We sell mapping equipment by catalogue to survey offices, farms and university labs, and many of them work from a small clearing with no runway.
We want a twin-rotor tail-sitter survey drone: an electric flying wing that takes off and lands standing on its tail.

1. Volume is 200 a year. Built cost, without the camera, should stay under €3,000, with modest tooling.
2. Payload is up to 0.8 kg. Our usual camera must fit: body 54 long, 64 wide and 38 mm high, a 38 mm lens reaching 26 mm below it, and a 1/4-20 thread in its rear face. It weighs 170 g and takes 12 V, 4 W.
3. One hour of flight on a charge, cruising near 15 m/s.
4. At full payload and with the battery nearly empty, thrust must still be 1.25 times the weight.
5. Take-off mass is at most 5.5 kg.
6. It must stand by itself on level ground, ready to take off, in a wind of 8 m/s from any side.
7. It must survive a 5 g landing that comes down on the tail alone or on one wingtip alone. Any other point that it stands on must carry the aircraft's whole weight.
8. Dust and splash protection to IP54. It works in air of up to 40 °C.
9. One person packs it without tools, in one piece, into a case of 1.5 x 0.8 x 0.25 m inside. The battery is also changed without tools.
10. A customer must be able to change a motor with hand tools, without opening the wing.

---

Positions are in millimetres: x forward from 2 ahead of the motor bases, y to the left, z up from the plane where the skins part.

**What it must lift and land on**

1. I plan for 3.8 kg without payload, so 4.6 kg, or 45 N, when full. Each rotor hovers at 22.6 N. A 5 g landing puts 5 x 45 = 225 N on one point. One leg must take 45 N.

**Hover and cruise on the same two rotors**

2. The motors are fixed, and two elevons steer. Tilting motors would need two more actuators, each with bearings in the thrust path. Separate lift motors would be dead weight in cruise. The propellers sweep y 150 to 480 and the elevons span about 110 to 545, so the slipstream keeps them working in hover. Unequal thrust gives the third axis.

3. The propellers are 330 across and pass the nose with 42 clear. At 9,100 rpm each gives 22.6 x (9,100/7,700)² = 32 N. That needs 9,100/720 + 50 A x 0.04 ohm = 14.6 V, and five spent cells give 15 V before they sag. Hover asks about 0.46 N m of a motor rated at 0.5; 0.4 kg more would make it 0.50, so the motor's heat at 40 °C must be worked out. The 60 A controllers are limited to 50 A.

4. The wing spans 1,300 and has about 0.56 m². At 15 m/s the lift coefficient is 45 / (138 x 0.56) = 0.58. A wing of 0.4 m² would pack smaller but need 0.82, too near the stall for a tailless section.

**Balancing a wing without a tail**

5. The battery, 1.1 kg and 86 x 188 x 45, lies across a wide nose. Turned lengthwise from the same front face, its centre would move 51 aft and the aircraft's by 51 x 1.1/4.0 = 14. I estimate a margin of only 15 to 20, so that would use most of it. Servos, computer, radios and camera also lie ahead of the spar.

**Standing up, and folding flat**

6. It stands on its tail, both wingtips and two legs that touch the ground 415 from the chord plane. Fixed fins with that reach would make it 830 thick, against a case of 250. The legs fold forward along the body instead.

7. The aircraft's weight on one leg pushes it toward folding. A ball-lock pin 33 behind the pivot takes 45 x 403/33 = 550 N, which is 14 MPa in double shear and 65 MPa in bending. Each leg is 6 thick: two hollow phenolic laminate halves round two carbon strips, 15 x 0.8. If the strips carry all of the 18 N m, they see 18,000/60 = 300 MPa.

8. Two carbon tubes, 12 x 1, carry the leg's load from the tail to two keels on the spar: 45 x 415 / (2 x 88) = 106 MPa. The tail and wingtips end in solid nylon shoes, because the thin skins would break there. Soft rubber soles cover these and the feet; the shoes end bluntly, so that they do not pierce them.

**Skins that the price allows**

9. Hand-laid carbon skins would be stiffer, but hours of layup on 200 aircraft do not fit €3,000. The skins are 0.5 ASA sheet, thermoformed and bonded over moulded bead foam. The foam is a 5 lining with ribs in the wings and belly, and solid in the tips. A carbon tube spar, 14 x 1 x 1,000, takes the bending: a 3 g pull-up puts 68 N on each wing, about 280 out, so 19,000/124 = 153 MPa.

10. Frames, keels, hatches and the nose are sintered PA12. Injection moulding would need a tool for each of some thirty shapes. The motor mounts, adapters, leg clevises, propeller fittings and cooling plates are aluminium, where heat, threads or thin walls ask for it.

**Moving the elevons**

11. A 2 N m servo drives each elevon through equal arms of 27. I estimate 0.6 N m at full travel in the slipstream, against 0.8 rated. At full travel, stall puts 2,000/(27 x cos 30°) = 86 N in a carbon pushrod of 5. Six pinned hinges carry each elevon, two of them beside the horn.

**Keeping water out and heat down**

12. Foam tape seals the nose, hatches and cooling plates. The top cover's tape presses from the side, so it cannot bow the cover between its four screws. Membranes cover the vents, and a meshed drain of 3.4 leads out of the bay's low end as it stands.

13. The computer and the modem sit on aluminium plates in the lower skin, and the telemetry radio on the modem. At an estimated 0.24 W/K in cruise, the computer's 5 W warm its plate by 21 K.

**Power and leads**

14. The pack slides onto a plug on the power board. Ribs in its sleeve centre it, and its socket floats, so the plug carries no weight. The board switches and measures the supply and feeds five separate converters, so one failed rail leaves the others running.

15. Heavy leads run through the keels to a controller in each wing. The motor's own leads plug into a socket under the nacelle. Service loops let the board, covers and units come out with their plugs on.

**Making**

- Skins: thermoformed in female tools, routed and painted. The walls have 3 degrees of draft.
- Foam: moulded; the wing and belly linings have 1 degree of draft. Each charge is weighed, because heavy foam moves the balance aft.
- Nylon: sintered, with melted-in brass inserts.
- Aluminium: milled or turned, then anodised; cooling plates cut by laser.
- Legs: laminate milled hollow, with bought carbon strips and a spruce core.
- Soles: cast in soft polyurethane rubber.
- Bought: motors, propellers, servos, battery, controllers, avionics, carbon tubes, hinges, lock pins.

**Assembly and service**

1. Lay the lower skin in its forming tool. Bond in the foam, frames, motor ribs, shoes and tip strips.
2. Bond spar, keels, battery guide, longerons and tail hard point on the bench. Drop this skeleton in and lay the harness.
3. Lay the elevons in by their hinges, then close with the upper skin and its foam.
4. Pass the power board in through the battery sleeve. Fit servos, controllers, radios and motors from outside.
5. Fit tray and top cover, and bond the soles on tail and wingtips. Then fit legs, payload hatch, battery and nose. The propellers go on last.

In service, two hand latches free the nose and battery. Three screws and a plug free a motor with its mount.

**Check against the brief**

1. Volume and cost: not costed. Formed skins, sintered nylon and bought carbon sections serve the price; quotes must show before release whether €3,000 holds.
2. Payload: the camera, 64 wide, fits between cheeks 64.6 apart, and its lens ends 2 above the pane. At 5 g, 0.8 kg puts 39 N on the hatch; to be tested.
3. One hour: not shown yet. With cells of 4 Ah, 220 Wh / 220 W = 1.0 h would empty the pack and leave no reserve. So the pack has cells of 5 Ah: 15 Ah x 18 V = 270 Wh, which leaves 50 Wh for hover and reserve. Hover draws 2 x 36 A x 12.1 V = 0.9 kW, so two minutes of it take 30 Wh and leave 20. These cells cost more, and each must still give 35 A. The 220 W are an estimate, and a tenth more would use up those 20. Cruise at 15 m/s is to be tested.
4. Thrust: not shown yet. With 14.6 V at the controllers it is 64/45 = 1.4 times the weight by calculation, but a spent pack sags below that. 1.25 times the weight needs about 13.7 V. The sag at over 30 A a cell must be worked out; if it takes more than 1.3 V from the pack, the aircraft must land with more charge left or get cells of lower resistance. To be tested on a spent pack.
5. Mass: planned at 4.6 kg, against 5.5. Cables, paint and glue may add 0.4 kg, which would make 5.0 and cut the thrust ratio to 1.3. Weighing the first aircraft must confirm it.
6. Wind: to be tested, above all on wet ground. Without payload, 37 N x 0.415 m = 15.4 N m resists 39 Pa x 1.2 x 0.56 m² x 0.36 m = 9.4 N m, so it does not tip. But the wind pushes with 26 N, which needs a friction of 0.7; on bare nylon it would slide on smooth ground. So the feet and shoes have soft rubber soles. I expect 0.8 on dry concrete, where 0.8 x 37 = 30 N holds it; on wet, smooth ground it may still slide. A pull of 26 N must prove the soles on both; if they slip, it needs a rough mat to stand on.
7. Landing: to be tested. I estimate that a wingtip buckles at 440 N, against 225 N; the tail still needs such a sum. On a leg, the worst clevis screws carry about 275 N each; the glued nylon sockets need a load test. Such a landing may cut a sole, which is then glued on anew; I have yet to ask whether you allow that.
8. IP54: to be tested; the open motors stand outside the sealed space. So they have coated windings and sealed bearings, and must run in the same tests. At 40 °C the computer's plate reaches 61 °C in cruise. On the ground, without airflow, its 0.004 m² shed only some 0.04 W/K, too little for 5 W, or for the 4 W of modem and radio on theirs. So the computer must sleep there or get a larger plate; the radio must stay on, so its plate must be larger. Both are to be tested. The controllers' and pack's heat in hover is also open, and must be calculated.
9. Packing: met. Folded, with the propellers turned along the wing, it is 1,300 x 681 x less than 190, against 1,500 x 800 x 250. With the motors 100 further forward, 681 becomes 781, which still fits the case's 800. Legs and battery need no tools.
10. Motor change: met, as the three screws and the plug are outside the wing. Spare motors are sold with their plug fitted.

Three weak spots remain. The balance margin is about 3.2 to 4.2 % of the mean chord, and I would like 5 %; the nose is full and I fit no ballast. An unstable wing could fall on someone, so the motors must sit 100 further forward, on longer mounts; a longer nose would add lift in front and gain little. With propellers and adapters they weigh about 0.55 kg, which moves the balance by 100 x 0.55/4.4 = 12 and lifts the lowest margin from 15 to 27, nearly 6 %. How far the propellers then shift the neutral point, and whether the longer mounts shake on the nylon wall behind them, which is only 3 thick, is still to be worked out. This change is not in the model that follows, and it holds up the release. The formed skins are less stiff than carbon ones; the wing's twist at full elevon must be worked out. The thin legs are soft sideways, by an estimated 1.7 mm a newton at the foot. If a sum shows that they buckle sideways under 45 N, they must be thicker.

design.py (build123d, millimetres) builds the pieces and their assembly, and ends with product, the parts list, where each made piece names the folder of its shop programs. Its other words: bodies: what moves as one, the first standing still; joins: how the copies of a body hold; joints: a tree, each at 0 in the pose drawn; stops: copies that meet at the end of a range; loops: pins that close a linkage; followers: pushed along until they touch; cables: drawn only; order: each copy with the way it comes from, and how far; show: about six seconds of the product at work; yearly: how many are made in a year; spec: the ratings, loads, sizes and flows of such a product; drives: what moves each axis; tools: tool points with their payload; balances: it walks, flies, swims or balances. Part 1 of 4:

FILE: design.py
"""Twin-rotor tail-sitter survey drone: a flying wing with two fixed motors, two elevons and two folding legs."""

import math
from functools import cache

from build123d import *


# x points to the nose, y to the left wing; z = 0 is the chord plane, where the shells part.
# Pieces that follow the skin are built round this datum; the left ones are drawn and the right ones mirrored.

# ---------------------------------------------------------------- airframe
HEIGHT = 500
HALF_SPAN = 650
TAIL_X = -603  # the lines of tail, wingtips and feet end here
SOLE_X, SOLE_T = -605.5, 2  # the ground when it stands on its rubber soles, and the thickness of a foot's sole
SHEET, SKIN = 0.5, 0.4
EDGE = 0.7  # half the thickness of every trailing edge
BOND = 0.1  # glue line
SKIN_BOND = 0.15  # glue line on a formed skin's free side and rim
BONDED = SKIN + SKIN_BOND
DRAFT = math.tan(math.radians(3))
ROOT_Y, KINK_Y, TIP_Y = 108, 330, 547
TIP_SKEW = 0.05  # the tip's inner edge runs outboard toward the tail
TIP_KINK, TIP_ROUND = (-390, 640), 3
NOSE_DROOP, BROW_X, SHOULDER_X = 7, -4, -63
HINGE_ROOT_X, HINGE_SWEEP = -294, 8.5
HINGE_GAP, HINGE_LAND, END_GAP = 2, 1.5, 1.5
HINGE_YS, HINGE_D, HINGE_SHANK = (120, 222, 316, 344, 440, 536), 3, 25  # six pinned hinges, two of them beside the horn
ELEVON_BEVEL, ELEVON_TRAVEL = 32, 30

# Half sections: x of the leading edge, shoulder and trailing edge; then heights at the shoulder, at three even steps,
# at the hinge, and halfway on to the trailing edge. The second list of heights is the underside
WING_ROWS = {
    ROOT_Y: (-6, SHOULDER_X, -472, (31, 37, 35, 26, 16, 5.5), (24, 25, 23, 20, 16, 9)),
    KINK_Y: (14, -55, -448, (20, 24, 19.5, 12, 5.5, 2.4), (16, 18, 17.5, 15, 11, 6)),
    TIP_Y: (-146, -190, -483, (11, 14, 13.5, 11.5, 8, 4.5), (11, 14, 13.5, 11.5, 8, 4.5)),
}
BODY_ROWS = {
    0: (65, SHOULDER_X, TAIL_X, (53, 56, 52, 41, 30, 10), (42, 46, 44, 37, 29, 10)),
    27: (62.5, SHOULDER_X, -570, (50.5, 53.5, 49, 38, 26.5, 9), (40, 44, 41.5, 34, 26, 9.5)),
    54: (60, SHOULDER_X, -537.5, (44, 48, 44, 34, 23, 8), (35, 38, 36, 29.5, 23, 9.2)),
    81: (57.5, SHOULDER_X, -505, (35.5, 40.5, 38, 29, 19.5, 6.5), (28, 30, 28.5, 24, 19.5, 9)),
    ROOT_Y: (55, *WING_ROWS[ROOT_Y][1:]),
}
BROW = {0: (44, 38), 27: (40.5, 35), 54: (37, 32), 81: (33.5, 29), ROOT_Y: (30, 26)}  # heights at BROW_X, above and below
TIP_ROWS = {  # alike above and below
    TIP_Y: WING_ROWS[TIP_Y],
    582: (-255, -290, -521, (10, 13, 13.5, 13, 12, 8)),
    617: (-339, -368, -563, (7.5, 10, 11, 11, 10.5, 8)),
    652: (-423, -445, -607, (3, 3.5, 3.5, 3.5, 3.5, 3)),
}

SPAR_X, SPAR_D, SPAR_WALL, SPAR_LENGTH = -180, 14, 1, 1000
# Two carbon longerons lead the legs' load from the tail, under the spar, into two keels; these carry the battery guide.
# The aircraft's weight on one foot, 19 N m, stresses them to 110 MPa.
LONGERON_D, LONGERON_WALL, LONGERON_LENGTH = 12, 1, 322
LONGERON_FROM, LONGERON_UNDER_SPAR = (-455, 25, 0), (SPAR_X, 96, -14.3)
SLEEVE_WALL, TAIL_SOCKET, KEEL_SOCKET = 1.4, 52, 60
KEEL_Y, KEEL_T, KEEL_FLANGE, KEEL_BACK, KEEL_TAB = 98, 1.5, 12, -203, 24
WEB_T = 1  # closes the elevon bay
# Each wing is lined with rigid foam, in two mouldings with their own ribs; the lower one has the whole nose, on which both skins lap.
LINER, CORE_Y, CORE_NOSE, CORE_RAIL, SPAR_WEB, HINGE_BOSS = 5, 114, 10, 5, 5, 11
CORE_RIBS = {CORE_Y + 2: 6, 177: 6, 420: 5, SPAR_LENGTH / 2: 8}  # y and thickness
CABLE_WAY_X, CABLE_WAY_D = -100, 24
BELLY_LINER = [(-157, 90), (-205, 80), (-205, 101), (-401.5, 101)]  # one half
BELLY_RIBS, BELLY_RIB_T, LONGERON_BED = {-350: -6, -305: -9, -192: -21}, 8, 8  # x and top of each rib; width of the foam under a longeron
DRAIN_Z, DRAIN_D, DRAIN_MESH = -5.5, 3.4, (7, 0.3)  # into the lower leg's slot, through the floor of the bay when it stands
CORE_DRAFT, CORE_PLAY = math.tan(math.radians(1)), 0.6
SHOE_X, SHOE_TONGUE, TAIL_TONGUE = {"tail": -565, "tip": -575}, 20, 28  # the thin skins end here, and the points that it lands on are solid
SHOE_END, SOLE_HALF = TAIL_X + 6, 3.5  # the shoes end bluntly, so that they don't pierce their soles; half the height of these
TAIL_SOLE = [(-590, 13.5), (-590, -13.5), (SOLE_X, -5), (SOLE_X, 5)]
TIP_SOLE = [(-590, 635), (-590, 648.5), (SOLE_X, 648.5), (SOLE_X, 641)]
TAIL_WING = [(-470, 16), (-458, 32), (-429, 39.5), (-429, 16)]  # joins each longeron's socket to the leg slot
TAIL_INSERT = (-452, 38)
TAIL_CORE = [(-508.5, 17), (-471, 17), (-457, 42.5), (-403, 47.5), (-403, 106.8), (-445, 106.8), (-544.8, 20)]  # one half
TAIL_WINDOW = [(-410, 55), (-410, 99), (-443, 99), (-500, 48), (-500, 25), (-476, 25), (-462, 50)]
TIP_CORE_ROOT, TIP_CORE = (-455, -172), [(-172, 560), (-380, 650), (-554.8, 660), (-554.8, 623), (-470, 562)]
# A carbon strip under each skin of a tip runs from the shoe along the ridge. With the solid core, the tip buckles at 440 N, twice a landing on it alone.
TIP_STRIP, TIP_STRIP_FROM, TIP_STRIP_SWEEP = (320, 6, 0.5), (-573, 640.5), 16.2
ELEVON_REAR = [(-432, 105), (-408, KINK_Y), (-450, 555)]  # rear edge of its core
ELEVON_WINDOWS, CORE_RIM = [(124, 167), (172, 215), (226, 265), (270, 309), (348, 388), (393, 433), (444, 484), (489, 529)], 5  # from y to y

# ---------------------------------------------------------------- hatches
WALL = 1.0  # sintered covers
FRAME_WALL, FLANGE, LEDGE, SEAM, GASKET = 1.2, 6, 6, 0.3, 1.0
HATCH_R, SCREW_IN, BOSS_DROP = 5, 8, 3
TAPE, FIELD = (3, 1.5), 1.7  # foam tape, squeezed by a third to GASKET; wall of the covers that carry a load
COVER = [(-395, 95), (-395, -95), (-170, -95), (-170, -42), (-208, -31), (-208, 31), (-170, 42), (-170, 95)]
THROAT = [(-389, 76, 4), (-376, 89, 4), (-189, 89, 4), (-176, 76, 4), (-176, 46.5, 4), (-214, 35.5, -4)]  # half of the opening under it, with radii
# Offset from the throat and depth under the skin. The skirt enters 0.6 clear of the tape and squeezes it along a ramp of 20 degrees; the ledge overhangs the tape's upper edge as a bead.
COVER_SKIRT = [(-GASKET, WALL / 2), (-GASKET, 6.4), (-2.1, 9.4), (-3, 9.4), (-GASKET - WALL, 6.4), (-GASKET - WALL, WALL / 2)]
BEAD, TAPE_DEPTH = 0.5, 3.4
COVER_SCREWS = [(x, y) for x in (-395 + SCREW_IN, -170 - SCREW_IN) for y in (SCREW_IN - 95, 95 - SCREW_IN)]
COVER_INSERTS = [(x, s * y) for x, y in ((-374, 81), (-184, 78)) for s in (-1, 1)]
COVER_VENTS = [(-373, -71), (-373, 71), (-183, -69), (-183, 69), (-329, -11), (-293, 14)]
VENT_D, VENT_SEAT = 2.2, 1.4
ANTENNA_SCREWS, ANTENNA_Z = [(-324, 8), (-287, -10)], 19
ROCKER_AT, ROCKER_SINK, BUTTON_AT = (-236, -65), 2, (-208, -66)
WINDOW, WINDOW_R = (-166, -104, -25, 25), 9
HUMP_RIBS, HUMP_RIB = [(-130, -90, -27), (-130, 27, 90), (-92, 10, 90)], (8, 7)  # x and both ends; width of their flange, and depth
CAMERA_X = -106  # a little ahead of the centre of gravity, so that a heavier payload adds to the margin
BELLY = (CAMERA_X - 44, CAMERA_X + 42, -50, 50)  # payload hatch
BELLY_SCREWS = [(CAMERA_X + x, y) for x, y in ((-36, -42), (34, -42), (34, 42), (-26, 42))]  # one stands off its corner, so that the hatch fits one way only
LEG_RAMP = [(20, -42.7), (20, -44.7), (33, -59.35), (38, -59.45), (40, -41.5)]  # ahead of the camera, and height
NOSE_SEAM = [(BROW_X, 113), (BROW_X, 106), (-28, 55), (-28, -55), (BROW_X, -106), (BROW_X, -113)]
CHEEK, CHEEK_R = (-68, BROW_X, 102.5, 111.5), 4.2  # the sharp step beside the nose is let into the skins
BODY_INSERTS = [(x, s * y) for x, y in ((-33, 14.5), (-48, 11)) for s in (-1, 1)]  # blind threads for accessories, as on nose and cover
NOSE_INSERTS, CHEEK_INSERT = [(-13, -14.5), (-13, 14.5), (-6, 0)], (-9, -20)
NOSE_LEAD, NOSE_LAND = 0.25, 0.45  # slope of the lead-in inside the nose cone's rim, and what is left of the rim
SPIGOT = (2.5, 7.5, 8.5, 11)  # ahead of the seam: the gasket's groove, the bead that guards it, the ramp, and the end
LATCH_X, LATCH_LENGTH, LATCH_WIDTH, LATCH_T, LATCH_LIFT, STUD_R = -37, 40, 16, 5.5, 0.4, 13.5
LATCH_PIN_D, LATCH_PIN_LENGTH, LATCH_PLAY, STUD_D, LATCH_TURN = 4, 4, 0.15, 3, 153.5
LATCH_GROOVE = [(10.5, 1.53), (15.15, 1.53), (15.15, -0.6), (18, -5.5), (10.5, -7)]  # a stop, a seat, and a ramp that draws the stud in by 1.5
DETENT_R, DETENT_D, DETENT_LENGTH, DETENT_BALL, DETENT_DEPTH = 6.3, 5, 6, 4, 0.9  # it takes 4 N at the latch's point to leave the detent
REST_SCREWS, REST_TOP = [(-96, -5.5), (-96, 5.5), (-68, 0)], (-74, 66)
PITOT_Y, PITOT_Z, PITOT_D, PITOT_WALL, PITOT_FROM, PITOT_TO = -75, 54, 3, 0.3, -89, -2
PITOT_CORE, PITOT_BORE, STATIC_D, STATIC_BACK = 1.4, 0.9, 0.6, 8 * PITOT_D  # its inner tube, and the static holes behind its tip
PEDESTAL_X, PEDESTAL_Z, PEDESTAL_SIZE, PEDESTAL_SEAT = -88, 33, (25, 15, 28), 9.8
HOSE_XS = {"total": -98, "static": -91}
STUB_FROM, STUB_TO, STUB_WALL = 28, 48, 0.5  # the tubes on which the hoses are pushed
PEDESTAL_POCKET = (2, 4.5)  # its wall, and where it starts ahead of the screws
PEDESTAL_SCREWS = [(PEDESTAL_X, PITOT_Y + dy) for dy in (-7, 7)]

# ---------------------------------------------------------------- propulsion: z runs along the shaft, x outboard
MOTOR_Y, MOTOR_D, MOTOR_CIRCLE = 315, 44, 25  # motor base: 4 x M3 on a 25 circle
MOUNT_BACK, MOUNT_PLATE, MOUNT_CROWN, MOUNT_FRONT = -24, -19, -16, -5
MOUNT_HALF, MOUNT_INBOARD, MOUNT_OUTBOARD, RIB_WEB = 33, 15, 10, 1.8
CROWN = [(22, 0, 20), (17, 18.5, 1), (0, 24.5, 30), (-17, 18.5, 1)]  # half of its corners, with their radii
CUP_R, CUP_FLAT, CUP_BORE, CUP_FLOOR, CUP_VENT = 20.5, 20, 35, -14, 26
MOUNT_SCREWS, RADIAL_Z = [(-27, -9), (-27, 9), (28, 0)], -9.5
ADAPTER_D, ADAPTER_FRONT, ADAPTER_BACK, ADAPTER_BORE, ADAPTER_SEAT = 47, -2, -13.5, 14, -6
PROP_D, PROP_SEAT, PROP_HUB, SHAFT_D, SHAFT_END = 330, 41, 10, 6, 62
PROP_ANGLE = {"Left": 0, "Right": 20}
PROP_WASHER_D, PROP_WASHER_BORE, PROP_WASHER_T = 16, 6.2, 3
SPINNER_D, SPINNER_LAND, SPINNER_LENGTH, SPINNER_TIP_R, SPINNER_THREAD, TOMMY_Z, TOMMY_D = 13, 5, 21, 2.5, 9.5, 16, 2
# Two pilots of each motor rib stand in holes of the lower skin; the front one holds the socket for the motor's phase leads.
RIB_PILOTS, PILOT_PLAY = {(-39, 332): 18, (-150, MOTOR_Y): 7}, 0.3  # centres and diameters
SADDLE_BOND, SADDLE_BACK = 0.2, 11  # glue line under the spar, and the rib's end behind it
PHASE_Z, PHASE_SOCKET, PHASE_WAY = -16, (1.1, 17, 13), (-41.5, 15)  # the socket's seat; its wall, flange and length; x and diameter of the way to the controller
ESC_AT, UNITS_AT, COOLER, COOLER_T, COOLER_SINK, COOLER_FLANGE = (-72, 227), (-92, 146.5), (46, 86), 1, 1.6, 4
COOLER_SCREWS, COOLER_OPENING = [(x, y) for x in (-18, 18) for y in (-38, 38)], (-16, 16, -31, 31)

# ---------------------------------------------------------------- elevon linkage: x square to the hinge, y along it
HORN_SCREWS, HORN_TOP = [(-22, -3.8), (-22, 3.8), (-35, 0)], 6
# Each servo lies in its motor rib, far ahead for the balance, with its output parallel to the hinge.
SERVO_AT, SERVO_Z, ARM_R, ARM_T, BALL_WIDTH = (-103, 335), -2, 27, 3, 8
SERVO_CASE, SERVO_OFFSET, SERVO_FACE, SERVO_LUG = (40.7, 20, 37), 10, -6, -16  # standard servo
SERVO_HOLES = [(SERVO_OFFSET + x, y) for x in (-24, 24) for y in (-5, 5)]  # standard servo: 48 x 10
SERVO_BAY, TUB_IN = (-137, -53, MOTOR_Y - 34, MOTOR_Y + 34), 4.7  # along the aircraft's x and y
SERVO_SOCKET_AT, SERVO_SOCKET, SERVO_PLUG = (-118, 6), (10.5, 5, 14), (8, 2.7, 14)
LINK_LENGTH, LINK_THREAD, ROD_STUD, ROD_STUD_IN = 18, 9, 25, 8
ROD_D, ROD_WALL, ROD_LENGTH = 5, 1, 180

# ---------------------------------------------------------------- legs: x and z of the upper one
PIVOT, PIVOT_D, PIVOT_GRIP, BUSH_D = (-458, 12), 5, 14, 8
LOCK, LOCK_D, LOCK_STROKE, LOCK_TIP, LOCK_HEAD, LOCK_RING = (-491, 12.5), 5, 21.5, 5, (9, 29), (22, 1.6)
LOCK_BALL, LOCK_BALL_OUT = 2, 0.5
LEG_T, LEG_EDGE, LEG_PLAY = 6, 1.5, 0.4
LEG_SKIN, LEG_RIM, LEG_HOLLOW = 0.6, 2, (42, 475)  # hollow between these heights
# A carbon strip lies inside each face of a leg: sideways the foot gives 1.7 mm a newton, and 45 N stresses the strips to 390 MPa.
# A core keeps the strips apart over their whole length: it then bears 0.7 MPa across its grain, and 1 MPa in shear.
STRIP, STRIP_FROM, STRIP_LEAN, PACKER = (15, 0.8, 360), (-476.5, 12.5), 17, (3, 34)
LEG_CORE = (12, PACKER[0], STRIP[2] - PACKER[1])
FRICTION_SEAT, FRICTION_FREE = (10.4, 0.45), 0.85  # a wave washer on each side of the leg's eye; they drag with 0.27 N m, twice what the leg's weight asks
CLEVIS_BASE, CLEVIS_FLOOR, CLEVIS_HALF, CHEEK_HALF, CLEVIS_BOSS_X = 1.5, 5, 12.5, 7.1, -482
CLEVIS = [(-440, CLEVIS_BASE, 0), (-440, 7, 0), (-450, 20, 3), (-498, 19, 3), (-503, 13, 3), (-503, CLEVIS_BASE, 0)]
CLEVIS_SCREWS_X, CLEVIS_SCREW_Y = (-446, -473), 9.7
LEG = [(-498, CLEVIS_FLOOR, 2), (-470, CLEVIS_FLOOR, 10), (-451.5, 5.5, 6.5), (-451.5, 19, 6.5), (-461.5, 19, 4), (-506, 170, 600), (-558, 315, 400),
       (-578, 415, 300), (-580, HEIGHT, 2), (-590.5, HEIGHT, 2), (-606, 415, 150), (-589, 325, 400)]  # corners and their radii
LEG_FOLD = {"upper": 99, "lower": 100}
LEG_SLOT, SLOT_WALL = (-505, -432, -13.5, 13.5), 3

# ---------------------------------------------------------------- equipment
# The neutral point lies at x = -135 and the centre of gravity at -115, or at -120 with paint and glue: 4.2 and 3.2 % of the mean chord ahead of it.
# For that the battery is shaped to the nose, and payload, servos, computer and radios lie ahead of the spar.
# Twelve 21700 cells lie along the span, two in line, nested one, two, two and one deep; one more lies at the rear beside socket, fuse and protection, and one lengthwise at each end.
BATTERY, BATTERY_R, BATTERY_BACK, BATTERY_PLAY = (86, 188, 45), 10, -34, 1
BATTERY_NOSE_R, BATTERY_WEDGE, BATTERY_CORNER, BATTERY_STRAP = 12, 30, (14, 18), (72, 12, 5)  # the strap's span, width and rise
# At worst the guide is 0.55 small and the pack 0.3 large, which leaves 0.35 of play; the socket floats further than the pack can stray.
GUIDE_RIB_YS, GUIDE_RIB_W, GUIDE_RIB_PLAY, GUIDE_RAMP, BATTERY_KEY = (-77, -26, 26, 77), 3, 0.6, 12, (10, 4, 2)  # the key's height, width and depth
SOCKET_FLOAT, SOCKET_FUNNEL, KEY_PLAY, WELL_PLAY = 1.2, 1.2, 0.9, 0.5
BUFFER, BUFFER_GAP, BUFFER_Y = (12, 12, 3), 2, 22  # foam between battery and nose cone, squeezed by a third
BULKHEAD_T, COLLAR_BACK, SLEEVE_FRONT = 1.5, -53, 14
BOARD, BOARD_T, BOARD_R, BOARD_HOLE, BOARD_X, BOARD_BOSS = (170, 44), 2.0, 5, 2.7, BATTERY_BACK - 4, 6
BOARD_SCREWS = [(u, v) for u in (-80.5, 0, 80.5) for v in (-17.5, 17.5)]
XT90_PITCH, XT90_PIN, XT60_PITCH, XT60_PIN, OUTLET_U = 11, 5, 7.2, 4.3, 75
VH_PITCH, VH_HOLE, VH_OFFSET = 3.96, 1.7, -0.55  # the pins of a JST-VH socket, from the middle of its body
BOARD_SOCKETS = {  # each of another family, so that no plug fits a wrong one: its centre, its size, and the family
    "Servo supply": ((-60, 3), (7.4, 9.7, 9.9), "Micro-Fit 3.0, 4 poles, 5 A"),
    "Computer supply": ((-60, -13), (7.9, 8.5, 9.4), "JST-VH, 2 poles, 10 A"),
    "Camera supply": ((70, -15.5), (7.4, 5.8, 7), "JST-XH, 2 poles, 3 A"),
    "Autopilot supply": ((54, -17.5), (9.9, 4.5, 6), "JST-PH, 4 poles, 2 A"),
    "Switch": ((53, 17.5), (6, 5.8, 7.6), "JST-ZE, 2 poles, 2 A"),
}
TRAY, TRAY_Z, TRAY_T = (-271, -217, -51, 33), -7, 1.5
TRAY_POSTS, TRAY_FOOT, TRAY_WALL_TOP = (-266, -222, -28, 28), 4.5, -22
TRAY_SCREWS = [(x, y) for x in TRAY_POSTS[:2] for y in TRAY_POSTS[2:]]
TRAY_TOP, PAD, PAD_T = TRAY_Z + TRAY_T, (50, 36), 3
CAMERA, CAMERA_Z, LENS_D, PANE_D, PANE_T, PANE_Z = (54, 64, 38), -12, 38, 36, 1.5, -41.5
CRADLE_T, CRADLE_Z, CRADLE_SCREWS = 2.5, -33, [(CAMERA_X + x, y) for x in (-21, 20) for y in (-26, 26)]
CRADLE_TOP, CRADLE_GUSSET = 14, 28
RANGEFINDER_HOLE, RANGEFINDER_HOLE_D, RANGEFINDER_LEAD, POD_WALL = (-117, 74), 9, 2, 1.5
# The computer lies on a cooling plate in the left wing root, and modem and radio on one in the right. At 15 m/s a plate sheds 0.24 W/K: 5 W warm it by 21 K.
ON_PLATE = {"Computer": "Left", "Modem": "Right", "Telemetry radio": "Right"}
UNITS = {  # centre of the underside (from the middle of its plate, if it has one), and size
    "Autopilot": ((-244, 0, TRAY_TOP + PAD_T), (50, 40, 17)),
    "Computer": ((0, 0, 0), (60, 30, 16)),
    "Modem": ((-5, 0, 0), (50, 28, 9)),
    "Telemetry radio": ((5, 0, 9), (50, 28, 11)),
    "Airspeed sensor": ((-240, -42, TRAY_TOP), (22, 16, 10)),
    "Satellite receiver": ((-135, 0, 36), (36, 36, 11)),
    "Cellular antenna": ((-305.5, 0, ANTENNA_Z - 6), (50, 30, 6)),
    "Rangefinder": ((-134, RANGEFINDER_HOLE[1], -52), (12, 26, 13)),
}
PLUG, PLUG_DEPTH, COAXIAL_D = (7, 3.6, 6), 3, 3.5
NIPPLES = {"total": 4, "static": -4}  # across the airspeed sensor's front


# ================================================================ plain shapes and places
def spot(at, z_dir=(0, 0, 1), x_dir=None):
    return Location(Plane(origin=at, x_dir=x_dir, z_dir=z_dir))


def flipped(v):
    return Vector(v.X, -v.Y, v.Z)


def other_side(place):
    plane = Plane(place)
    return spot(flipped(plane.origin), flipped(plane.z_dir), flipped(plane.x_dir))


def pair(*places):
    """The places on the left wing, then their images on the right."""
    return [*places, *map(other_side, places)]


def block(x0, x1, y0, y1, z0, z1):
    return Solid.make_box(x1 - x0, y1 - y0, abs(z1 - z0), Plane((x0, y0, min(z0, z1))))


def centred(size, z0, z1, grow=0):
    return block(-size[0] / 2 - grow, size[0] / 2 + grow, -size[1] / 2 - grow, size[1] / 2 + grow, z0, z1)


def rod(d, z0, z1, x=0, y=0):
    return Solid.make_cylinder(d / 2, abs(z1 - z0), Plane((x, y, min(z0, z1))))


def corners(x0, x1, y0, y1):
    return [(x0, y0), (x1, y0), (x1, y1), (x0, y1)]


def grown(points, by):
    """The polygon with every side moved out by so much."""
    ring = [Vector(p[0], p[1]) for p in points]
    turn = math.copysign(1, sum(a.cross(b).Z for a, b in zip(ring, ring[1:] + ring[:1])))
    normals = [(b - a).normalized().cross(Vector(0, 0, turn)) for a, b in zip(ring, ring[1:] + ring[:1])]
    moved = [p + (m + n) * (by / (1 + m.dot(n))) for p, m, n in zip(ring, normals[-1:] + normals, normals)]
    return [(p.X, p.Y) for p in moved]


def outline(points, radius=0, grow=0):
    """A flat face through the corners, each rounded by its own third number or by radius."""
    ring = [Vector(*p) for p in grown(points, grow)]
    runs = []
    for a, b, c, given in zip(ring[-1:] + ring, ring, ring[1:] + ring[:1], points):
        r, u, v = given[2] if len(given) > 2 else radius, (a - b).normalized(), (c - b).normalized()
        half = math.acos(u.dot(v)) / 2
        reach = r / math.tan(half)
        runs.append((b + u * reach, b + (u + v).normalized() * (r / math.sin(half) - r), b + v * reach) if r else (b,))
    edges = []
    for this, after in zip(runs, runs[1:] + runs[:1]):
        edges += [Edge.make_three_point_arc(*this)] if len(this) > 1 else []
        edges += [Edge.make_line(this[-1], after[0])] if (after[0] - this[-1]).length > 1e-6 else []
    return Face(Wire(edges))


def prism(face, z0, z1):
    return Solid.extrude(Pos(0, 0, z0) * face, (0, 0, z1 - z0))


def drafted(points, side, height, grow=0, slope=DRAFT):
    """A prism from the parting that narrows (or, with grow, widens) by its draft."""
    far = Wire.make_polygon([(*p, side * height) for p in grown(points, (1 if grow else -1) * slope * height)])
    return Solid.make_loft([Wire.make_polygon(points), far], ruled=True)


def with_image(points):
    """The outline of which the points are the left half."""
    return points + [(x, -y) for x, y in reversed(points)]


def mirrored(part):
    with BuildPart() as right:
        add(part.mirror(Plane.XZ))
    return right.part


# ================================================================ the skin
def hinge_x(y):
    """Where the wing's rear wall meets the chord plane."""
    return HINGE_ROOT_X - (y - ROOT_Y) * math.tan(math.radians(HINGE_SWEEP))


def station(y, side, lean=0, skew=0):
    """Gives the points of a half section at span y; a station that ends a moulding leans by its draft."""
    return lambda x, h: Vector(x, y + lean * DRAFT * h + skew * (hinge_x(TIP_Y) - x), side * h)


def wing_station(y, side, inset):
    return {ROOT_Y: station(y - inset, side, -1), TIP_Y: station(y, side, 0, TIP_SKEW)}.get(y, station(y, side))


def bay_end(x):
    """The elevon bay's outer end."""
    return (x, station(TIP_Y, 1, 0, TIP_SKEW)(x, 0).Y)


def run(at, x0, x1, heights, slope0, slope1):
    """A smooth run from x0 aft to x1 through evenly spaced heights."""
    n = len(heights) - 1
    step = (x0 - x1) / n
    ways = [at(-step, slope * step) - at(0, 0) for slope in (slope0, slope1)]
    return Edge.make_spline([at(x0 - k * step, h) for k, h in enumerate(heights)], ways, parameters=list(range(n + 1)), scale=False)


def leading(at, x0, h0, x1, h1, slope):
    """The round nose of a section, from the leading edge to a shoulder that rises aft by slope."""
    reach = 0.55 * (x0 - x1)
    return Edge.make_bezier(at(x0, h0), at(x0, (h0 + h1) / 2), at(x1 + reach, h1 - slope * reach), at(x1, h1))


def runs(at, row, side, inset, split_x, sweep=1):
    """The front, middle and rear runs of a half section."""
    front, shoulder, trailing, *both = row
    h = [max(v - inset, -inset / 4) for v in (*both[0 if side > 0 else -1], EDGE)]
    step, last = (shoulder - split_x) / 4, (split_x - trailing - inset) / 2
    rise = 1.7 * (h[1] - h[0]) / step
    fall = ((h[4] - h[3]) / step * last + (h[5] - h[4]) / last * step) / (step + last)
    return [leading(at, front - inset * sweep, -inset / 2, shoulder, h[0], rise), run(at, shoulder, split_x, h[:5], rise, fall),
            run(at, split_x, trailing + inset, h[4:], fall, 0.8 * (h[6] - h[5]) / last)]


def closed(at, side, edges, inset, skirt):
    """Shuts a half section by a drafted rear wall and the parting. A room, or a tool's skirt, reaches past the parting."""
    start, end, below = edges[0] @ 0, edges[-1] @ 1, -(skirt or inset / 2)
    foot = at(end.X - DRAFT * (side * end.Z - below), below)
    lip = [Edge.make_line(at(start.X + DRAFT * skirt, below), start)] if skirt else []
    return Wire([*lip, *edges, Edge.make_line(end, foot), Edge.make_line(foot, (lip + edges)[0] @ 0)])


@cache
def wing_half(side, inset=0, skirt=0):
    """The left wing panel above (side 1) or below (-1) the parting, with its elevon bay still shut; with an inset, the room inside it."""
    sections = []
    for (y, row), sweep in zip(WING_ROWS.items(), (1, 1.1, 1.4)):
        at = wing_station(y, side, inset)
        sections.append(closed(at, side, runs(at, row, side, inset, hinge_x(y), sweep), inset, skirt))
    return Solid.make_loft(sections, ruled=True)


@cache
def tip_half(side, inset=0, skirt=0):
    """The left tip, with its round outer edge."""
    sections = []
    for y, row in TIP_ROWS.items():
        at, root = wing_station(y, side, inset), y == TIP_Y
        split_x = hinge_x(y) if root else row[1] + 0.58 * (row[2] - row[1])
        sections.append(closed(at, side, runs(at, row, side, inset, split_x, 1.4 if root else 2.4), inset, skirt))
    edge = Vector(TAIL_X - TIP_KINK[0], HALF_SPAN - TIP_KINK[1]).normalized()
    at = lambda inward, h: Vector(*TIP_KINK) - edge * 100 + Vector(-edge.Y, edge.X) * (inward + inset) + Vector(0, 0, side * h)
    top = 20  # a parabola rounds the edge
    flank = Edge.make_bezier(at(0, 0), at(0, top / 2 - inset * 0.7), at(top ** 2 / (2 * TIP_ROUND), top - inset * 1.4))
    rest = Wire.make_polygon([flank @ 1, at(-40, top), at(-40, -top), at(-DRAFT * top, -top), flank @ 0], close=False)
    return (Solid.make_loft(sections) - Solid.extrude(Face(Wire([flank, *rest.edges()])), edge * 400)).solid()


@cache
def body_half(side, inset=0, skirt=0):
    """The left half of the centre body; it runs on past the nose's seam, where it is trimmed."""
    sections, past = [], 12
    for y, row in BODY_ROWS.items():
        at = wing_station(y, side, inset)
        _, middle, rear = runs(at, row, side, inset, hinge_x(ROOT_Y))
        shoulder = middle @ 0
        brow = shoulder + (at(BROW_X, BROW[y][side < 0] - inset) - shoulder) * (1 + past / (BROW_X - SHOULDER_X))
        front = Edge.make_line(at(brow.X + DRAFT * side * brow.Z, -inset / 2), brow)
        sections.append(closed(at, side, [front, Edge.make_line(brow, shoulder), middle, rear], inset, skirt))
    return Solid.make_loft(sections)


def both_sides(left):
    return left.fuse(left.mirror(Plane.XZ))


@cache
def centre_half(side, inset=0):
    return both_sides(body_half(side, inset))


@cache
def airframe_half(side, inset=0, skirt=0):
    return both_sides(body_half(side, inset, skirt).fuse(wing_half(side, inset, skirt), tip_half(side, inset, skirt), tol=1e-3))


@cache
def nose(inset=0):
    """The drooped nose from the shoulder forward, with flat sides that lean like the body's."""
    sections = []
    for y, row in BODY_ROWS.items():
        edges = []
        for side, slope in ((1, 0.15), (-1, 0.03)):
            at, brow = station(y, side), BROW[y][side < 0] - inset
            edges += [leading(at, row[0] - inset, -side * NOSE_DROOP, BROW_X, brow, slope), Edge.make_line(at(BROW_X, brow), at(SHOULDER_X, row[3 + (side < 0)][0] - inset))]
        sections.append(Wire([*edges, Edge.make_line(edges[1] @ 1, edges[3] @ 1)]))
    left = Solid.make_loft(sections)
    for side in (1, -1):
        left = left.split(Plane((0, ROOT_Y - inset - BOND, 0), z_dir=(0, 1, side * DRAFT)), Keep.BOTTOM)
    return both_sides(left)


@cache
def elevon_half(side, inset=0, skirt=0):
    """The left elevon: a land at the hinges, a bevel that opens the groove, and the wing's rear run."""
    sections = []
    for y, row in WING_ROWS.items():
        shift = {ROOT_Y: END_GAP + inset, TIP_Y: -END_GAP - inset}.get(y, 0)
        at = {ROOT_Y: station(y + shift, side, 1), TIP_Y: station(y + shift, side, -1, TIP_SKEW)}.get(y, station(y, side))
        heights, front = row[3 if side > 0 else 4], hinge_x(y + shift) - HINGE_GAP - inset
        back = (heights[4] - inset - HINGE_LAND) * math.tan(math.radians(ELEVON_BEVEL))
        last = (front - row[2]) / 2
        fall = (heights[5] - heights[4]) / last
        h = [v - inset for v in (heights[4] + fall * (back + HINGE_GAP), heights[5] + fall * back / 3, EDGE)]
        top = run(at, front - back, row[2] + inset, h, 1.2 * fall, 0.8 * (h[2] - h[1]) / last)
        land = at(front - DRAFT * HINGE_LAND, HINGE_LAND)
        sections.append(closed(at, side, [Edge.make_line(at(front, -inset / 2), land), Edge.make_line(land, top @ 0), top], inset, skirt))
    return Solid.make_loft(sections, ruled=True)


@cache
def skin_z(x, y, side=1):
    """Height of the skin."""
    halves = (body_half, wing_half) if abs(y) < ROOT_Y else (wing_half,) if abs(y) < bay_end(x)[1] else (tip_half,)
    plumb = Axis((x, max(abs(y), 0.01), 0), (0, 0, 1))
    return side * max(side * point.Z for half in halves for point, _ in half(side, 0).find_intersection_points(plumb))


def on_skin(x, y, side=1, lift=0):
    """A place on the skin: z points out of it, x forward."""
    along = Vector(8, 0, skin_z(x + 4, y, side) - skin_z(x - 4, y, side))
    across = Vector(0, 8, skin_z(x, y + 4, side) - skin_z(x, y - 4, side))
    return spot((x, y, skin_z(x, y, side)), along.cross(across) * side, along) * Pos(0, 0, lift)


def seat(x, y, side=1):
    """The place of an upright screw whose head bears on the skin."""
    return spot((x, y, round(skin_z(x, y, side), 1)), (0, 0, side), (1, 0, 0))


def within(shape, half, inset=BONDED):
    """What of the shape lies between the two shells."""
    above, below = (Compound(shape.split(Plane.XY, keep).solids()) & half(side, inset) for side, keep in ((1, Keep.TOP), (-1, Keep.BOTTOM)))
    return above + below


def layer(face, half, side, outer, inner):
    """A sheet under the face's outline that follows the skin between two depths."""
    return (prism(face, side * 0.5, side * 70) & half(side, outer)) - half(side, inner)


# ================================================================ where things sit
UP = Pos(0, 0, HEIGHT)
LEG_PLACES = [Location(), Rot(180, 0, 0)]
MOTOR = spot((0, MOTOR_Y, 0), (1, 0, 0), (0, 1, 0))
HINGE = Pos(hinge_x(KINK_Y) - HINGE_GAP / 2, KINK_Y, 0) * Rot(0, 0, HINGE_SWEEP)
SERVO_PLAN = Pos(*SERVO_AT) * Rot(0, 0, HINGE_SWEEP)
SERVO = SERVO_PLAN * spot((0, 0, SERVO_Z), (0, 1, 0), (1, 0, 0))  # z along the output, y down
HORN_EYE = HINGE * spot((0, 0, -ARM_R), (0, -1, 0), (1, 0, 0))  # z inboard, where the balls are
ARM_EYE = SERVO * Pos(0, ARM_R) * Rot(180, 0, 0)
COOLER_PLACE, UNIT_COOLER_PLACE = on_skin(*ESC_AT, -1), on_skin(*UNITS_AT, -1) * Rot(0, 0, 90)
PHASE_JACK = spot((*next(iter(RIB_PILOTS)), PHASE_Z), (0, 0, -1), (1, 0, 0))
BOARD_PLACE = spot((BOARD_X, 0, 0), (-1, 0, 0), (0, -1, 0))
LATCHES = [on_skin(LATCH_X, 0, side, LATCH_LIFT) for side in (1, -1)]
VENTS = [on_skin(*p) for p in COVER_VENTS]
SERVO_JACK = spot((SERVO_SOCKET_AT[0], MOTOR_Y - MOUNT_HALF - SEAM, SERVO_SOCKET_AT[1]), (0, 1, 0), (1, 0, 0))  # in the wall of the servo's tub
HINGE_POINTS = [HINGE * Pos(0, (y - KINK_Y) / math.cos(math.radians(HINGE_SWEEP))) for y in HINGE_YS]
FORWARD = spot((0, 0, 0), (1, 0, 0), (0, 1, 0))
LONGERON = spot(LONGERON_FROM, Vector(LONGERON_UNDER_SPAR) - Vector(LONGERON_FROM))
SPAR = spot((SPAR_X, 0, 0), (0, 1, 0))
DRAIN = spot((LEG_SLOT[1] + SLOT_WALL, 0, DRAIN_Z), (1, 0, 0))
DETENTS = [place * Pos(-DETENT_R, 0) for place in LATCHES]
CHEEK_INSERTS = pair(spot((CHEEK_INSERT[0], ROOT_Y + DRAFT * CHEEK_INSERT[1] - BOND, CHEEK_INSERT[1]), (0, 1, -DRAFT), (1, 0, 0)))
ROCKER, BUTTON = on_skin(*ROCKER_AT, 1, -ROCKER_SINK), on_skin(*BUTTON_AT, 1, 0.2)


def in_plan(place, points):
    return [tuple((place * Pos(*p)).position)[:2] for p in points]


def inner_corners(box):
    return corners(*(v + s * SCREW_IN for v, s in zip(box, (1, -1, 1, -1))))


SERVO_HATCH = corners(*SERVO_BAY)
COOLER_CORNERS = corners(-COOLER[0] / 2, COOLER[0] / 2, -COOLER[1] / 2, COOLER[1] / 2)
COOLER_PLANS = {"controller": in_plan(Pos(*ESC_AT), COOLER_CORNERS), "unit": in_plan(Pos(*UNITS_AT) * Rot(0, 0, 90), COOLER_CORNERS)}
LATCH_BOSS = corners(LATCH_X - DETENT_R - 3.6, LATCH_X + 3.4, -3.4, 3.4)
COVER_SEATS = [seat(*p) for p in COVER_SCREWS]
BELLY_SEATS = [seat(*p, -1) for p in BELLY_SCREWS]
SERVO_SEATS = [seat(*p, -1) for p in inner_corners(SERVO_BAY)]
REST_SEATS = [seat(*p) * Pos(0, 0, 2.9) for p in REST_SCREWS]
PEDESTAL_SEATS = [seat(*p) * Pos(0, 0, PEDESTAL_SEAT) for p in PEDESTAL_SCREWS]
HUMP_INSERTS = [seat(*p) * Pos(0, 0, -depth) for points, depth in ((REST_SCREWS, 1.3), (PEDESTAL_SCREWS, 2)) for p in points]
HORN_PLAN = in_plan(HINGE, grown(HORN_SCREWS, 3.2))


def flush(x, y):
    """The place of an insert that shows in the upper skin."""
    return seat(x, y) * Pos(0, 0, -0.1)


# ================================================================ shells, cores and ribs
def shell_openings(side):
    """Outlines that are routed out of a formed shell."""
    notch = corners(MOUNT_BACK - 0.8, 30, MOTOR_Y - MOUNT_HALF - 0.8, MOTOR_Y + MOUNT_HALF + 0.8)
    bay = [(-490, ROOT_Y), (HINGE_ROOT_X, ROOT_Y), bay_end(BAY_CORNER_X), bay_end(-490)]
    left = {"motor notch": (notch, 2.5), "elevon bay": (bay, 2.2), "nose cheek": (corners(CHEEK[0], 30, *CHEEK[2:]), CHEEK_R),
            "tip shoe": (corners(TAIL_X - 10, SHOE_X["tip"], 610, HALF_SPAN + 10), 0)}
    middle = {"nose seam": ([*NOSE_SEAM, (30, -113), (30, 113)], 0), "leg slot": (corners(*LEG_SLOT), 2.5),
              "tail shoe": (corners(TAIL_X - 10, SHOE_X["tail"], -45, 45), 0), "latch boss": (grown(LATCH_BOSS, 0.35), 3.5)}
    if side > 0:
        middle |= {"top cover": (COVER, HATCH_R), "antenna window": (corners(*WINDOW), WINDOW_R)}
    else:
        middle |= {"payload hatch": (corners(*BELLY), HATCH_R)}
        left |= {"servo bay": (SERVO_HATCH, HATCH_R), **{f"{name} plate": (grown(plan, 0.6), 4) for name, plan in COOLER_PLANS.items()}}
    sides = {f"{hand} {name}": ([(x, s * y) for x, y in points], r) for hand, s in (("left", 1), ("right", -1)) for name, (points, r) in left.items()}
    return {name: outline(*shape) for name, shape in (middle | sides).items()}


def shell_holes(side):
    """Holes drilled in a shell: diameter and centres."""
    if side > 0:
        return {3.4: [*BODY_INSERTS, TAIL_INSERT, *REST_SCREWS, *PEDESTAL_SCREWS], 5: [(x, PITOT_Y) for x in HOSE_XS.values()]}
    return {RANGEFINDER_HOLE_D: [RANGEFINDER_HOLE], **{d + PILOT_PLAY: [(x, y), (x, -y)] for (x, y), d in RIB_PILOTS.items()}}


def formed(half, side):
    """One skin, trimmed half a glue line short of the parting."""
    return (half(side) - half(side, SKIN)).split(Plane.XY.offset(side * SKIN_BOND / 2), Keep.TOP if side > 0 else Keep.BOTTOM)


def shell(side):
    with BuildPart() as part:
        add(formed(airframe_half, side))
        add([prism(face, -70, 70) for face in shell_openings(side).values()], mode=Mode.SUBTRACT)
        add([rod(d, -70, 70, *p) for d, centres in shell_holes(side).items() for p in centres], mode=Mode.SUBTRACT)
    return part.part


def make_upper_shell():
    return shell(1)


def make_lower_shell():
    return shell(-1)


def core(points, half, inset, holes=()):
    """Moulded foam that fills the room under an outline, drafted from the parting."""
    with BuildPart() as part:
        for side in (1, -1):
            foam = drafted(points, side, 25) & half(side, inset)
            add(foam.cut(*(drafted(hole, side, 25, grow=1) for hole in holes)) if holes else foam)
    return part.part


def make_tail_core():
    """Lies round the hard point, and takes the tail shoe's load to it."""
    return core(with_image(TAIL_CORE), centre_half, BONDED, [[(x, s * y) for x, y in TAIL_WINDOW] for s in (1, -1)])


def tip_strip_plan(grow=0):
    length, width, _ = TIP_STRIP
    return outline(in_plan(Pos(*TIP_STRIP_FROM) * Rot(0, 0, -TIP_STRIP_SWEEP), corners(0, length, -width / 2, width / 2)), grow=grow)


def make_tip_strip(side):
    """A flat strip, bent to the skin."""
    with BuildPart() as part:
        add(layer(tip_strip_plan(), tip_half, side, BONDED, BONDED + TIP_STRIP[2]))
    return part.part


def grooved_for_strips(blank):
    grooves = [prism(tip_strip_plan(SEAM), side * 0.5, side * 30) - tip_half(side, BONDED + TIP_STRIP[2] + BOND) for side in (1, -1)]
    with BuildPart() as part:
        add(blank)
        add(grooves, mode=Mode.SUBTRACT)
    return part.part


def make_tip_core():
    """Solid, so that it backs both skins everywhere."""
    return grooved_for_strips(core([(x, y + WEB_T + 3 * BOND) for x, y in map(bay_end, TIP_CORE_ROOT)] + TIP_CORE, tip_half, BONDED))


def shoe(half, x, y0, y1, tongue):
    """A solid, blunt point, flush with the skins, whose tongue is bonded between them; a worn one is cut out and renewed."""
    with BuildPart() as part:
        add(within(block(SHOE_END, x - BOND, y0, y1, -20, 20), half, 0))
        add(within(block(x - 1, x + SHOE_TONGUE, *tongue, -20, 20), half, BONDED + BOND))
    return part.part


def make_tail_shoe():
    return shoe(centre_half, SHOE_X["tail"], -45, 45, (-TAIL_TONGUE / 2, TAIL_TONGUE / 2))


def make_tip_shoe():
    return grooved_for_strips(shoe(tip_half, SHOE_X["tip"], 610, HALF_SPAN + 10, (HALF_SPAN - 19, HALF_SPAN - 7)))


def sole(wearer, points):
    """Soft rubber, pushed over the end of a shoe from behind and bonded to it."""
    with BuildPart() as part:
        add(prism(outline(points, 1), -SOLE_HALF, SOLE_HALF))
        add(Pos(-BOND, 0, 0) * wearer, mode=Mode.SUBTRACT)
    return part.part


def make_tail_sole():
    return sole(make_tail_shoe(), TAIL_SOLE)


def make_tip_sole():
    return sole(make_tip_shoe(), TIP_SOLE)


def wing_nose(depth):
    """In plan, all that lies ahead of a line so far behind the leading edge."""
    edge = [(WING_ROWS[y][0], y) for y in (ROOT_Y, KINK_Y)] + [bay_end(WING_ROWS[TIP_Y][0])]
    return grown([*edge, (edge[-1][0], 570), (60, 570), (60, ROOT_Y)], depth)


def core_windows(side):
    """Openings in a wing core, which place the motor rib and the frames. The upper core runs on over the spar, and shuts the rib's saddle."""
    edge = MOUNT_HALF + SEAM + RIB_WEB
    windows = [corners(SPAR_X + SPAR_D / 2 if side > 0 else SPAR_X - SADDLE_BACK, 40, MOTOR_Y - edge, MOTOR_Y + edge)]
    if side < 0:
        beside = corners(ESC_AT[0] - COOLER[0] / 2, ESC_AT[0] + COOLER[0] / 2, ESC_AT[1] - COOLER[1] / 2, MOTOR_Y)  # the controller's frame adjoins the rib
        windows += [grown(SERVO_HATCH, FLANGE), grown(beside, COOLER_FLANGE), grown(COOLER_PLANS["unit"], COOLER_FLANGE)]
    return [grown(points, CORE_PLAY) for points in windows]

@cache
def wing_core_form(side):
    """The outer form of a wing core, what is hollowed out of it from the parting, and the nose that rises past the parting."""
    moulded = lambda points, grow=0, way=side: drafted(points, way, 40, grow, CORE_DRAFT)
    rear = lambda x, y: (hinge_x(y) + WEB_T + BOND + x, y)
    end = [(x, y - BOND) for x, y in map(bay_end, (BAY_CORNER_X + WEB_T + BOND, 30))]
    plan = [rear(0, CORE_Y), *end, (30, CORE_Y)]
    form = moulded(plan) & wing_half(side, BONDED)
    walls = [wing_nose(CORE_NOSE), corners(SPAR_X - SPAR_WEB / 2, SPAR_X + SPAR_WEB / 2, CORE_Y, SPAR_LENGTH / 2),
             *(corners(-400, 40, y - t / 2, y + t / 2) for y, t in CORE_RIBS.items()),
             *(in_plan(place, corners(0, HINGE_SHANK + 4, -HINGE_BOSS / 2, HINGE_BOSS / 2)) for place in HINGE_POINTS)]
    room = moulded([rear(CORE_RAIL, CORE_Y + 2), rear(CORE_RAIL, 560), (30, 560), (30, CORE_Y + 2)]) & wing_half(side, BONDED + LINER)
    for points in walls[side > 0:]:
        room -= moulded(points, grow=1)
    grooves = [SPAR * rod(SPAR_D + 2 * BOND, 0, SPAR_LENGTH / 2 + SEAM), spot((CABLE_WAY_X, 0, 0), (0, 1, 0)) * rod(CABLE_WAY_D, ROOT_Y, ESC_AT[1]),
               *(place * FORWARD * rod(HINGE_D + 2 * BOND, 0, HINGE_SHANK + 1) for place in HINGE_POINTS)]
    hollows = [*room.solids(), *grooves, *map(moulded, core_windows(side))]
    if side > 0:  # over the saddle the spar has the saddle's glue line
        return form - moulded(wing_nose(CORE_NOSE + 2 * BOND), grow=1), [*hollows, SPAR * rod(SPAR_D + 2 * SADDLE_BOND, MOTOR_Y - MOUNT_HALF, MOTOR_Y + MOUNT_HALF)], []
    tongue = moulded(plan, way=1) & moulded(wing_nose(CORE_NOSE), way=1) & wing_half(1, BONDED)
    return form, hollows, tongue.cut(moulded(core_windows(side)[0], 1, 1)).solids()


@cache
def wing_core(side):
    form, hollows, tongue = wing_core_form(side)
    with BuildPart() as part:
        add(form)
        for hollow in hollows:
            add(hollow, mode=Mode.SUBTRACT)
        for strip in tongue:
            add(strip)
    return part.part


def make_left_upper_core():
    return wing_core(1)


def make_left_lower_core():
    return wing_core(-1)


def make_right_upper_core():
    return mirrored(wing_core(1))


def make_right_lower_core():
    return mirrored(wing_core(-1))


@cache
def belly_liner_form():
    """The outer form of the belly's liner, and what is hollowed out of it from the parting."""
    moulded = lambda points, grow=0: drafted(points, -1, 60, grow, CORE_DRAFT)
    above = lambda place: place * block(-300, 300, -300, 300, 0, 60)
    (x0, y0, z0), (x1, y1, z1) = LONGERON_FROM, LONGERON_UNDER_SPAR
    longeron_y = lambda x: y0 + (y1 - y0) * (x - x0) / (x1 - x0)
    room = moulded(grown(with_image(BELLY_LINER), 5)) & centre_half(-1, BONDED + LINER)
    for s in (1, -1):
        bed = [(x, s * (longeron_y(x) + across * LONGERON_BED / 2)) for x, across in ((-420, -1), (-215, -1), (-215, 1), (-420, 1))]
        room -= moulded(bed, grow=1) - above(spot(LONGERON_FROM, (z0 - z1, 0, x1 - x0)))
    for x, top in BELLY_RIBS.items():
        room -= moulded(corners(x - BELLY_RIB_T / 2, x + BELLY_RIB_T / 2, -longeron_y(x), longeron_y(x)), grow=1) - above(Pos(x, 0, top))
    window = moulded(grown(corners(*TRAY_POSTS), TRAY_FOOT + 2 * CORE_PLAY))
    return moulded(with_image(BELLY_LINER)) & centre_half(-1, BONDED), [*room.solids(), window, *longeron_way()]


def make_belly_liner():
    """Backs the belly where the aircraft is gripped; its ribs span between the longerons, which are bonded into its beds."""
    form, hollows = belly_liner_form()
    with BuildPart() as part:
        add(form)
        for hollow in hollows:
            add(hollow, mode=Mode.SUBTRACT)
    return part.part


def standing(start, end, thickness):
    """The place of a flat piece that stands upright, centred on a line in plan: x runs along the line, y up."""
    along = (Vector(*end) - Vector(*start)).normalized()
    return spot(start, along.cross(Vector(0, 0, 1)), along) * Pos(0, 0, -thickness / 2)


def between_skins(start, end, thickness, steps):
    """The outline of such a piece: arcs through the given steps of its length, which follow both skins."""
    place, length = standing(start, end, thickness), math.dist(start, end)
    height = lambda u, side: min(side * skin_z(*tuple((place * Pos(u, 0, t)).position)[:2], side) for t in (0, thickness)) - BONDED
    top, bottom = ([(f * length, side * height(f * length, side)) for f in steps] for side in (1, -1))
    arcs = [Edge.make_three_point_arc(*edge[k:k + 3]) for edge in (top, bottom) for k in range(0, len(steps) - 1, 2)]
    return Face(Wire([*arcs, Edge.make_line(top[0], bottom[0]), Edge.make_line(top[-1], bottom[-1])]))


BAY_CORNER_X = hinge_x(TIP_Y)
WEBS = {  # the lines on which the elevon bay is closed; the last millimetres, under 0.8 high, are filled by the glue of the trailing edge
    "Rear web": [(hinge_x(y) + WEB_T / 2, y) for y in (ROOT_Y + BOND, TIP_Y)],
    "Inner web": [(x, ROOT_Y - WEB_T / 2) for x in (-468, HINGE_ROOT_X + WEB_T)],
    "Outer web": [(x, y + WEB_T / 2 + 2 * BOND) for x, y in map(bay_end, (-477, BAY_CORNER_X + WEB_T))],
}


def web(face):
    with BuildPart() as part:
        extrude(face, WEB_T, dir=(0, 0, 1))
    return part.part


def make_rear_web():
    length = math.dist(*WEBS["Rear web"])
    steps = [(length * (y - ROOT_Y) / (TIP_Y - ROOT_Y), row) for y, row in WING_ROWS.items()]
    (*top, (end, high)), (*bottom, (_, low)) = ([(u, side * (row[3 + (side < 0)][4] - BONDED)) for u, row in steps] for side in (1, -1))
    with BuildPart() as part:
        add(web(outline([*top, (end, high), (end, low), *reversed(bottom)])))
        with Locations([(math.dist(WEBS["Rear web"][0], tuple((place * Pos(HINGE_GAP / 2 + WEB_T / 2, 0)).position)[:2]), 0, WEB_T) for place in HINGE_POINTS]):
            Hole(HINGE_D / 2 + BOND)
    return part.part


def make_inner_web():
    return web(between_skins(*WEBS["Inner web"], WEB_T, (0, 0.12, 0.25, 0.38, 0.5, 0.75, 1)))


def make_outer_web():
    return web(between_skins(*WEBS["Outer web"], WEB_T, (0, 0.25, 0.5, 0.75, 1)))


def carbon_tube(d, wall, z0, z1):
    with BuildPart() as part:
        add(rod(d, z0, z1))
        chamfer(part.edges().filter_by(GeomType.CIRCLE), 0.4)
        add(rod(d - 2 * wall, z0, z1), mode=Mode.SUBTRACT)
    return part.part


def make_spar():
    return carbon_tube(SPAR_D, SPAR_WALL, -SPAR_LENGTH / 2, SPAR_LENGTH / 2)


def make_longeron():
    return carbon_tube(LONGERON_D, LONGERON_WALL, 0, LONGERON_LENGTH)


def longeron_way(grow=BOND, z0=0, z1=LONGERON_LENGTH + 25):
    """The room of both longerons, and so much round them."""
    return [place * rod(LONGERON_D + 2 * grow, z0, z1) for place in pair(LONGERON)]


def make_tail_hard_point():
    """Lines both leg slots and holds the longerons; the clevises are screwed together through its web."""
    with BuildPart() as blank:
        add(prism(outline(corners(*LEG_SLOT), 2, SLOT_WALL), -30, 30))
        add([prism(outline([(x, s * y) for x, y in TAIL_WING]), -30, 30) for s in (1, -1)])
        add(longeron_way(BOND + SLEEVE_WALL, 5, TAIL_SOCKET))
        add(rod(6.4, 0.5, 30, *TAIL_INSERT) + rod(6.4, 0.5, 30, TAIL_INSERT[0], TAIL_INSERT[1] - 4))
    with BuildPart() as part:
        add(within(blank.part, centre_half))
        add([prism(outline(corners(*LEG_SLOT), 2), s * CLEVIS_BASE, s * 30) for s in (1, -1)], mode=Mode.SUBTRACT)
        add([*longeron_way(), flush(*TAIL_INSERT) * rod(3, -4.4, 1)], mode=Mode.SUBTRACT)
        add(DRAIN * rod(DRAIN_D, -SLOT_WALL - 1, 1), mode=Mode.SUBTRACT)
        with Locations([(x, s * CLEVIS_SCREW_Y, CLEVIS_BASE) for x in CLEVIS_SCREWS_X for s in (1, -1)]):
            Hole(1.5, 2 * CLEVIS_BASE)
    return part.part


@cache
def make_left_keel():
    """A beam between the skins, with a sleeve for the spar and one for the longeron; its front is tenoned into the battery guide."""
    front, (y0, y1), (w0, w1) = BATTERY_BACK - BULKHEAD_T - BOND, *((KEEL_Y - w / 2, KEEL_Y + w / 2) for w in (KEEL_FLANGE, KEEL_T))
    step = lambda x0, x1, side, depth: block(x0, x1, y0 - 1, y1 + 1, side * 5, side * 50) - centre_half(side, depth + BOND)
    with BuildPart() as part:
        add(within(block(KEEL_BACK, front, y0, y1, -50, 50), centre_half))
        add([within(block(KEEL_BACK - 1, front - KEEL_T, *ys, -50, 50), centre_half, BONDED + FRAME_WALL) for ys in ((y0 - 1, w0), (w1, y1 + 1))], mode=Mode.SUBTRACT)
        add([step(SHOULDER_X - 8, front + 1, side, BONDED + FRAME_WALL + 1) for side in (1, -1)], mode=Mode.SUBTRACT)
        add(step(KEEL_BACK - 1, COVER[2][0] + FLANGE + 1, 1, WALL + GASKET + FRAME_WALL), mode=Mode.SUBTRACT)
        add(block(front, BATTERY_BACK, w0, w1, -KEEL_TAB / 2, KEEL_TAB / 2))
        add(SPAR * rod(SPAR_D + 2 * (BOND + SLEEVE_WALL), KEEL_Y - 8, KEEL_Y + 8))
        add(longeron_way(BOND + SLEEVE_WALL, LONGERON_LENGTH - KEEL_SOCKET, LONGERON_LENGTH)[0])
        add([SPAR * rod(SPAR_D + 2 * BOND, 0, 120), longeron_way()[0]], mode=Mode.SUBTRACT)
        with BuildSketch(Plane.XZ.offset(-KEEL_Y)):
            with Locations((CABLE_WAY_X, 2)):
                SlotOverall(56, 30)
        extrude(amount=KEEL_T, both=True, mode=Mode.SUBTRACT)
    return part.part


def make_right_keel():
    return mirrored(make_left_keel())
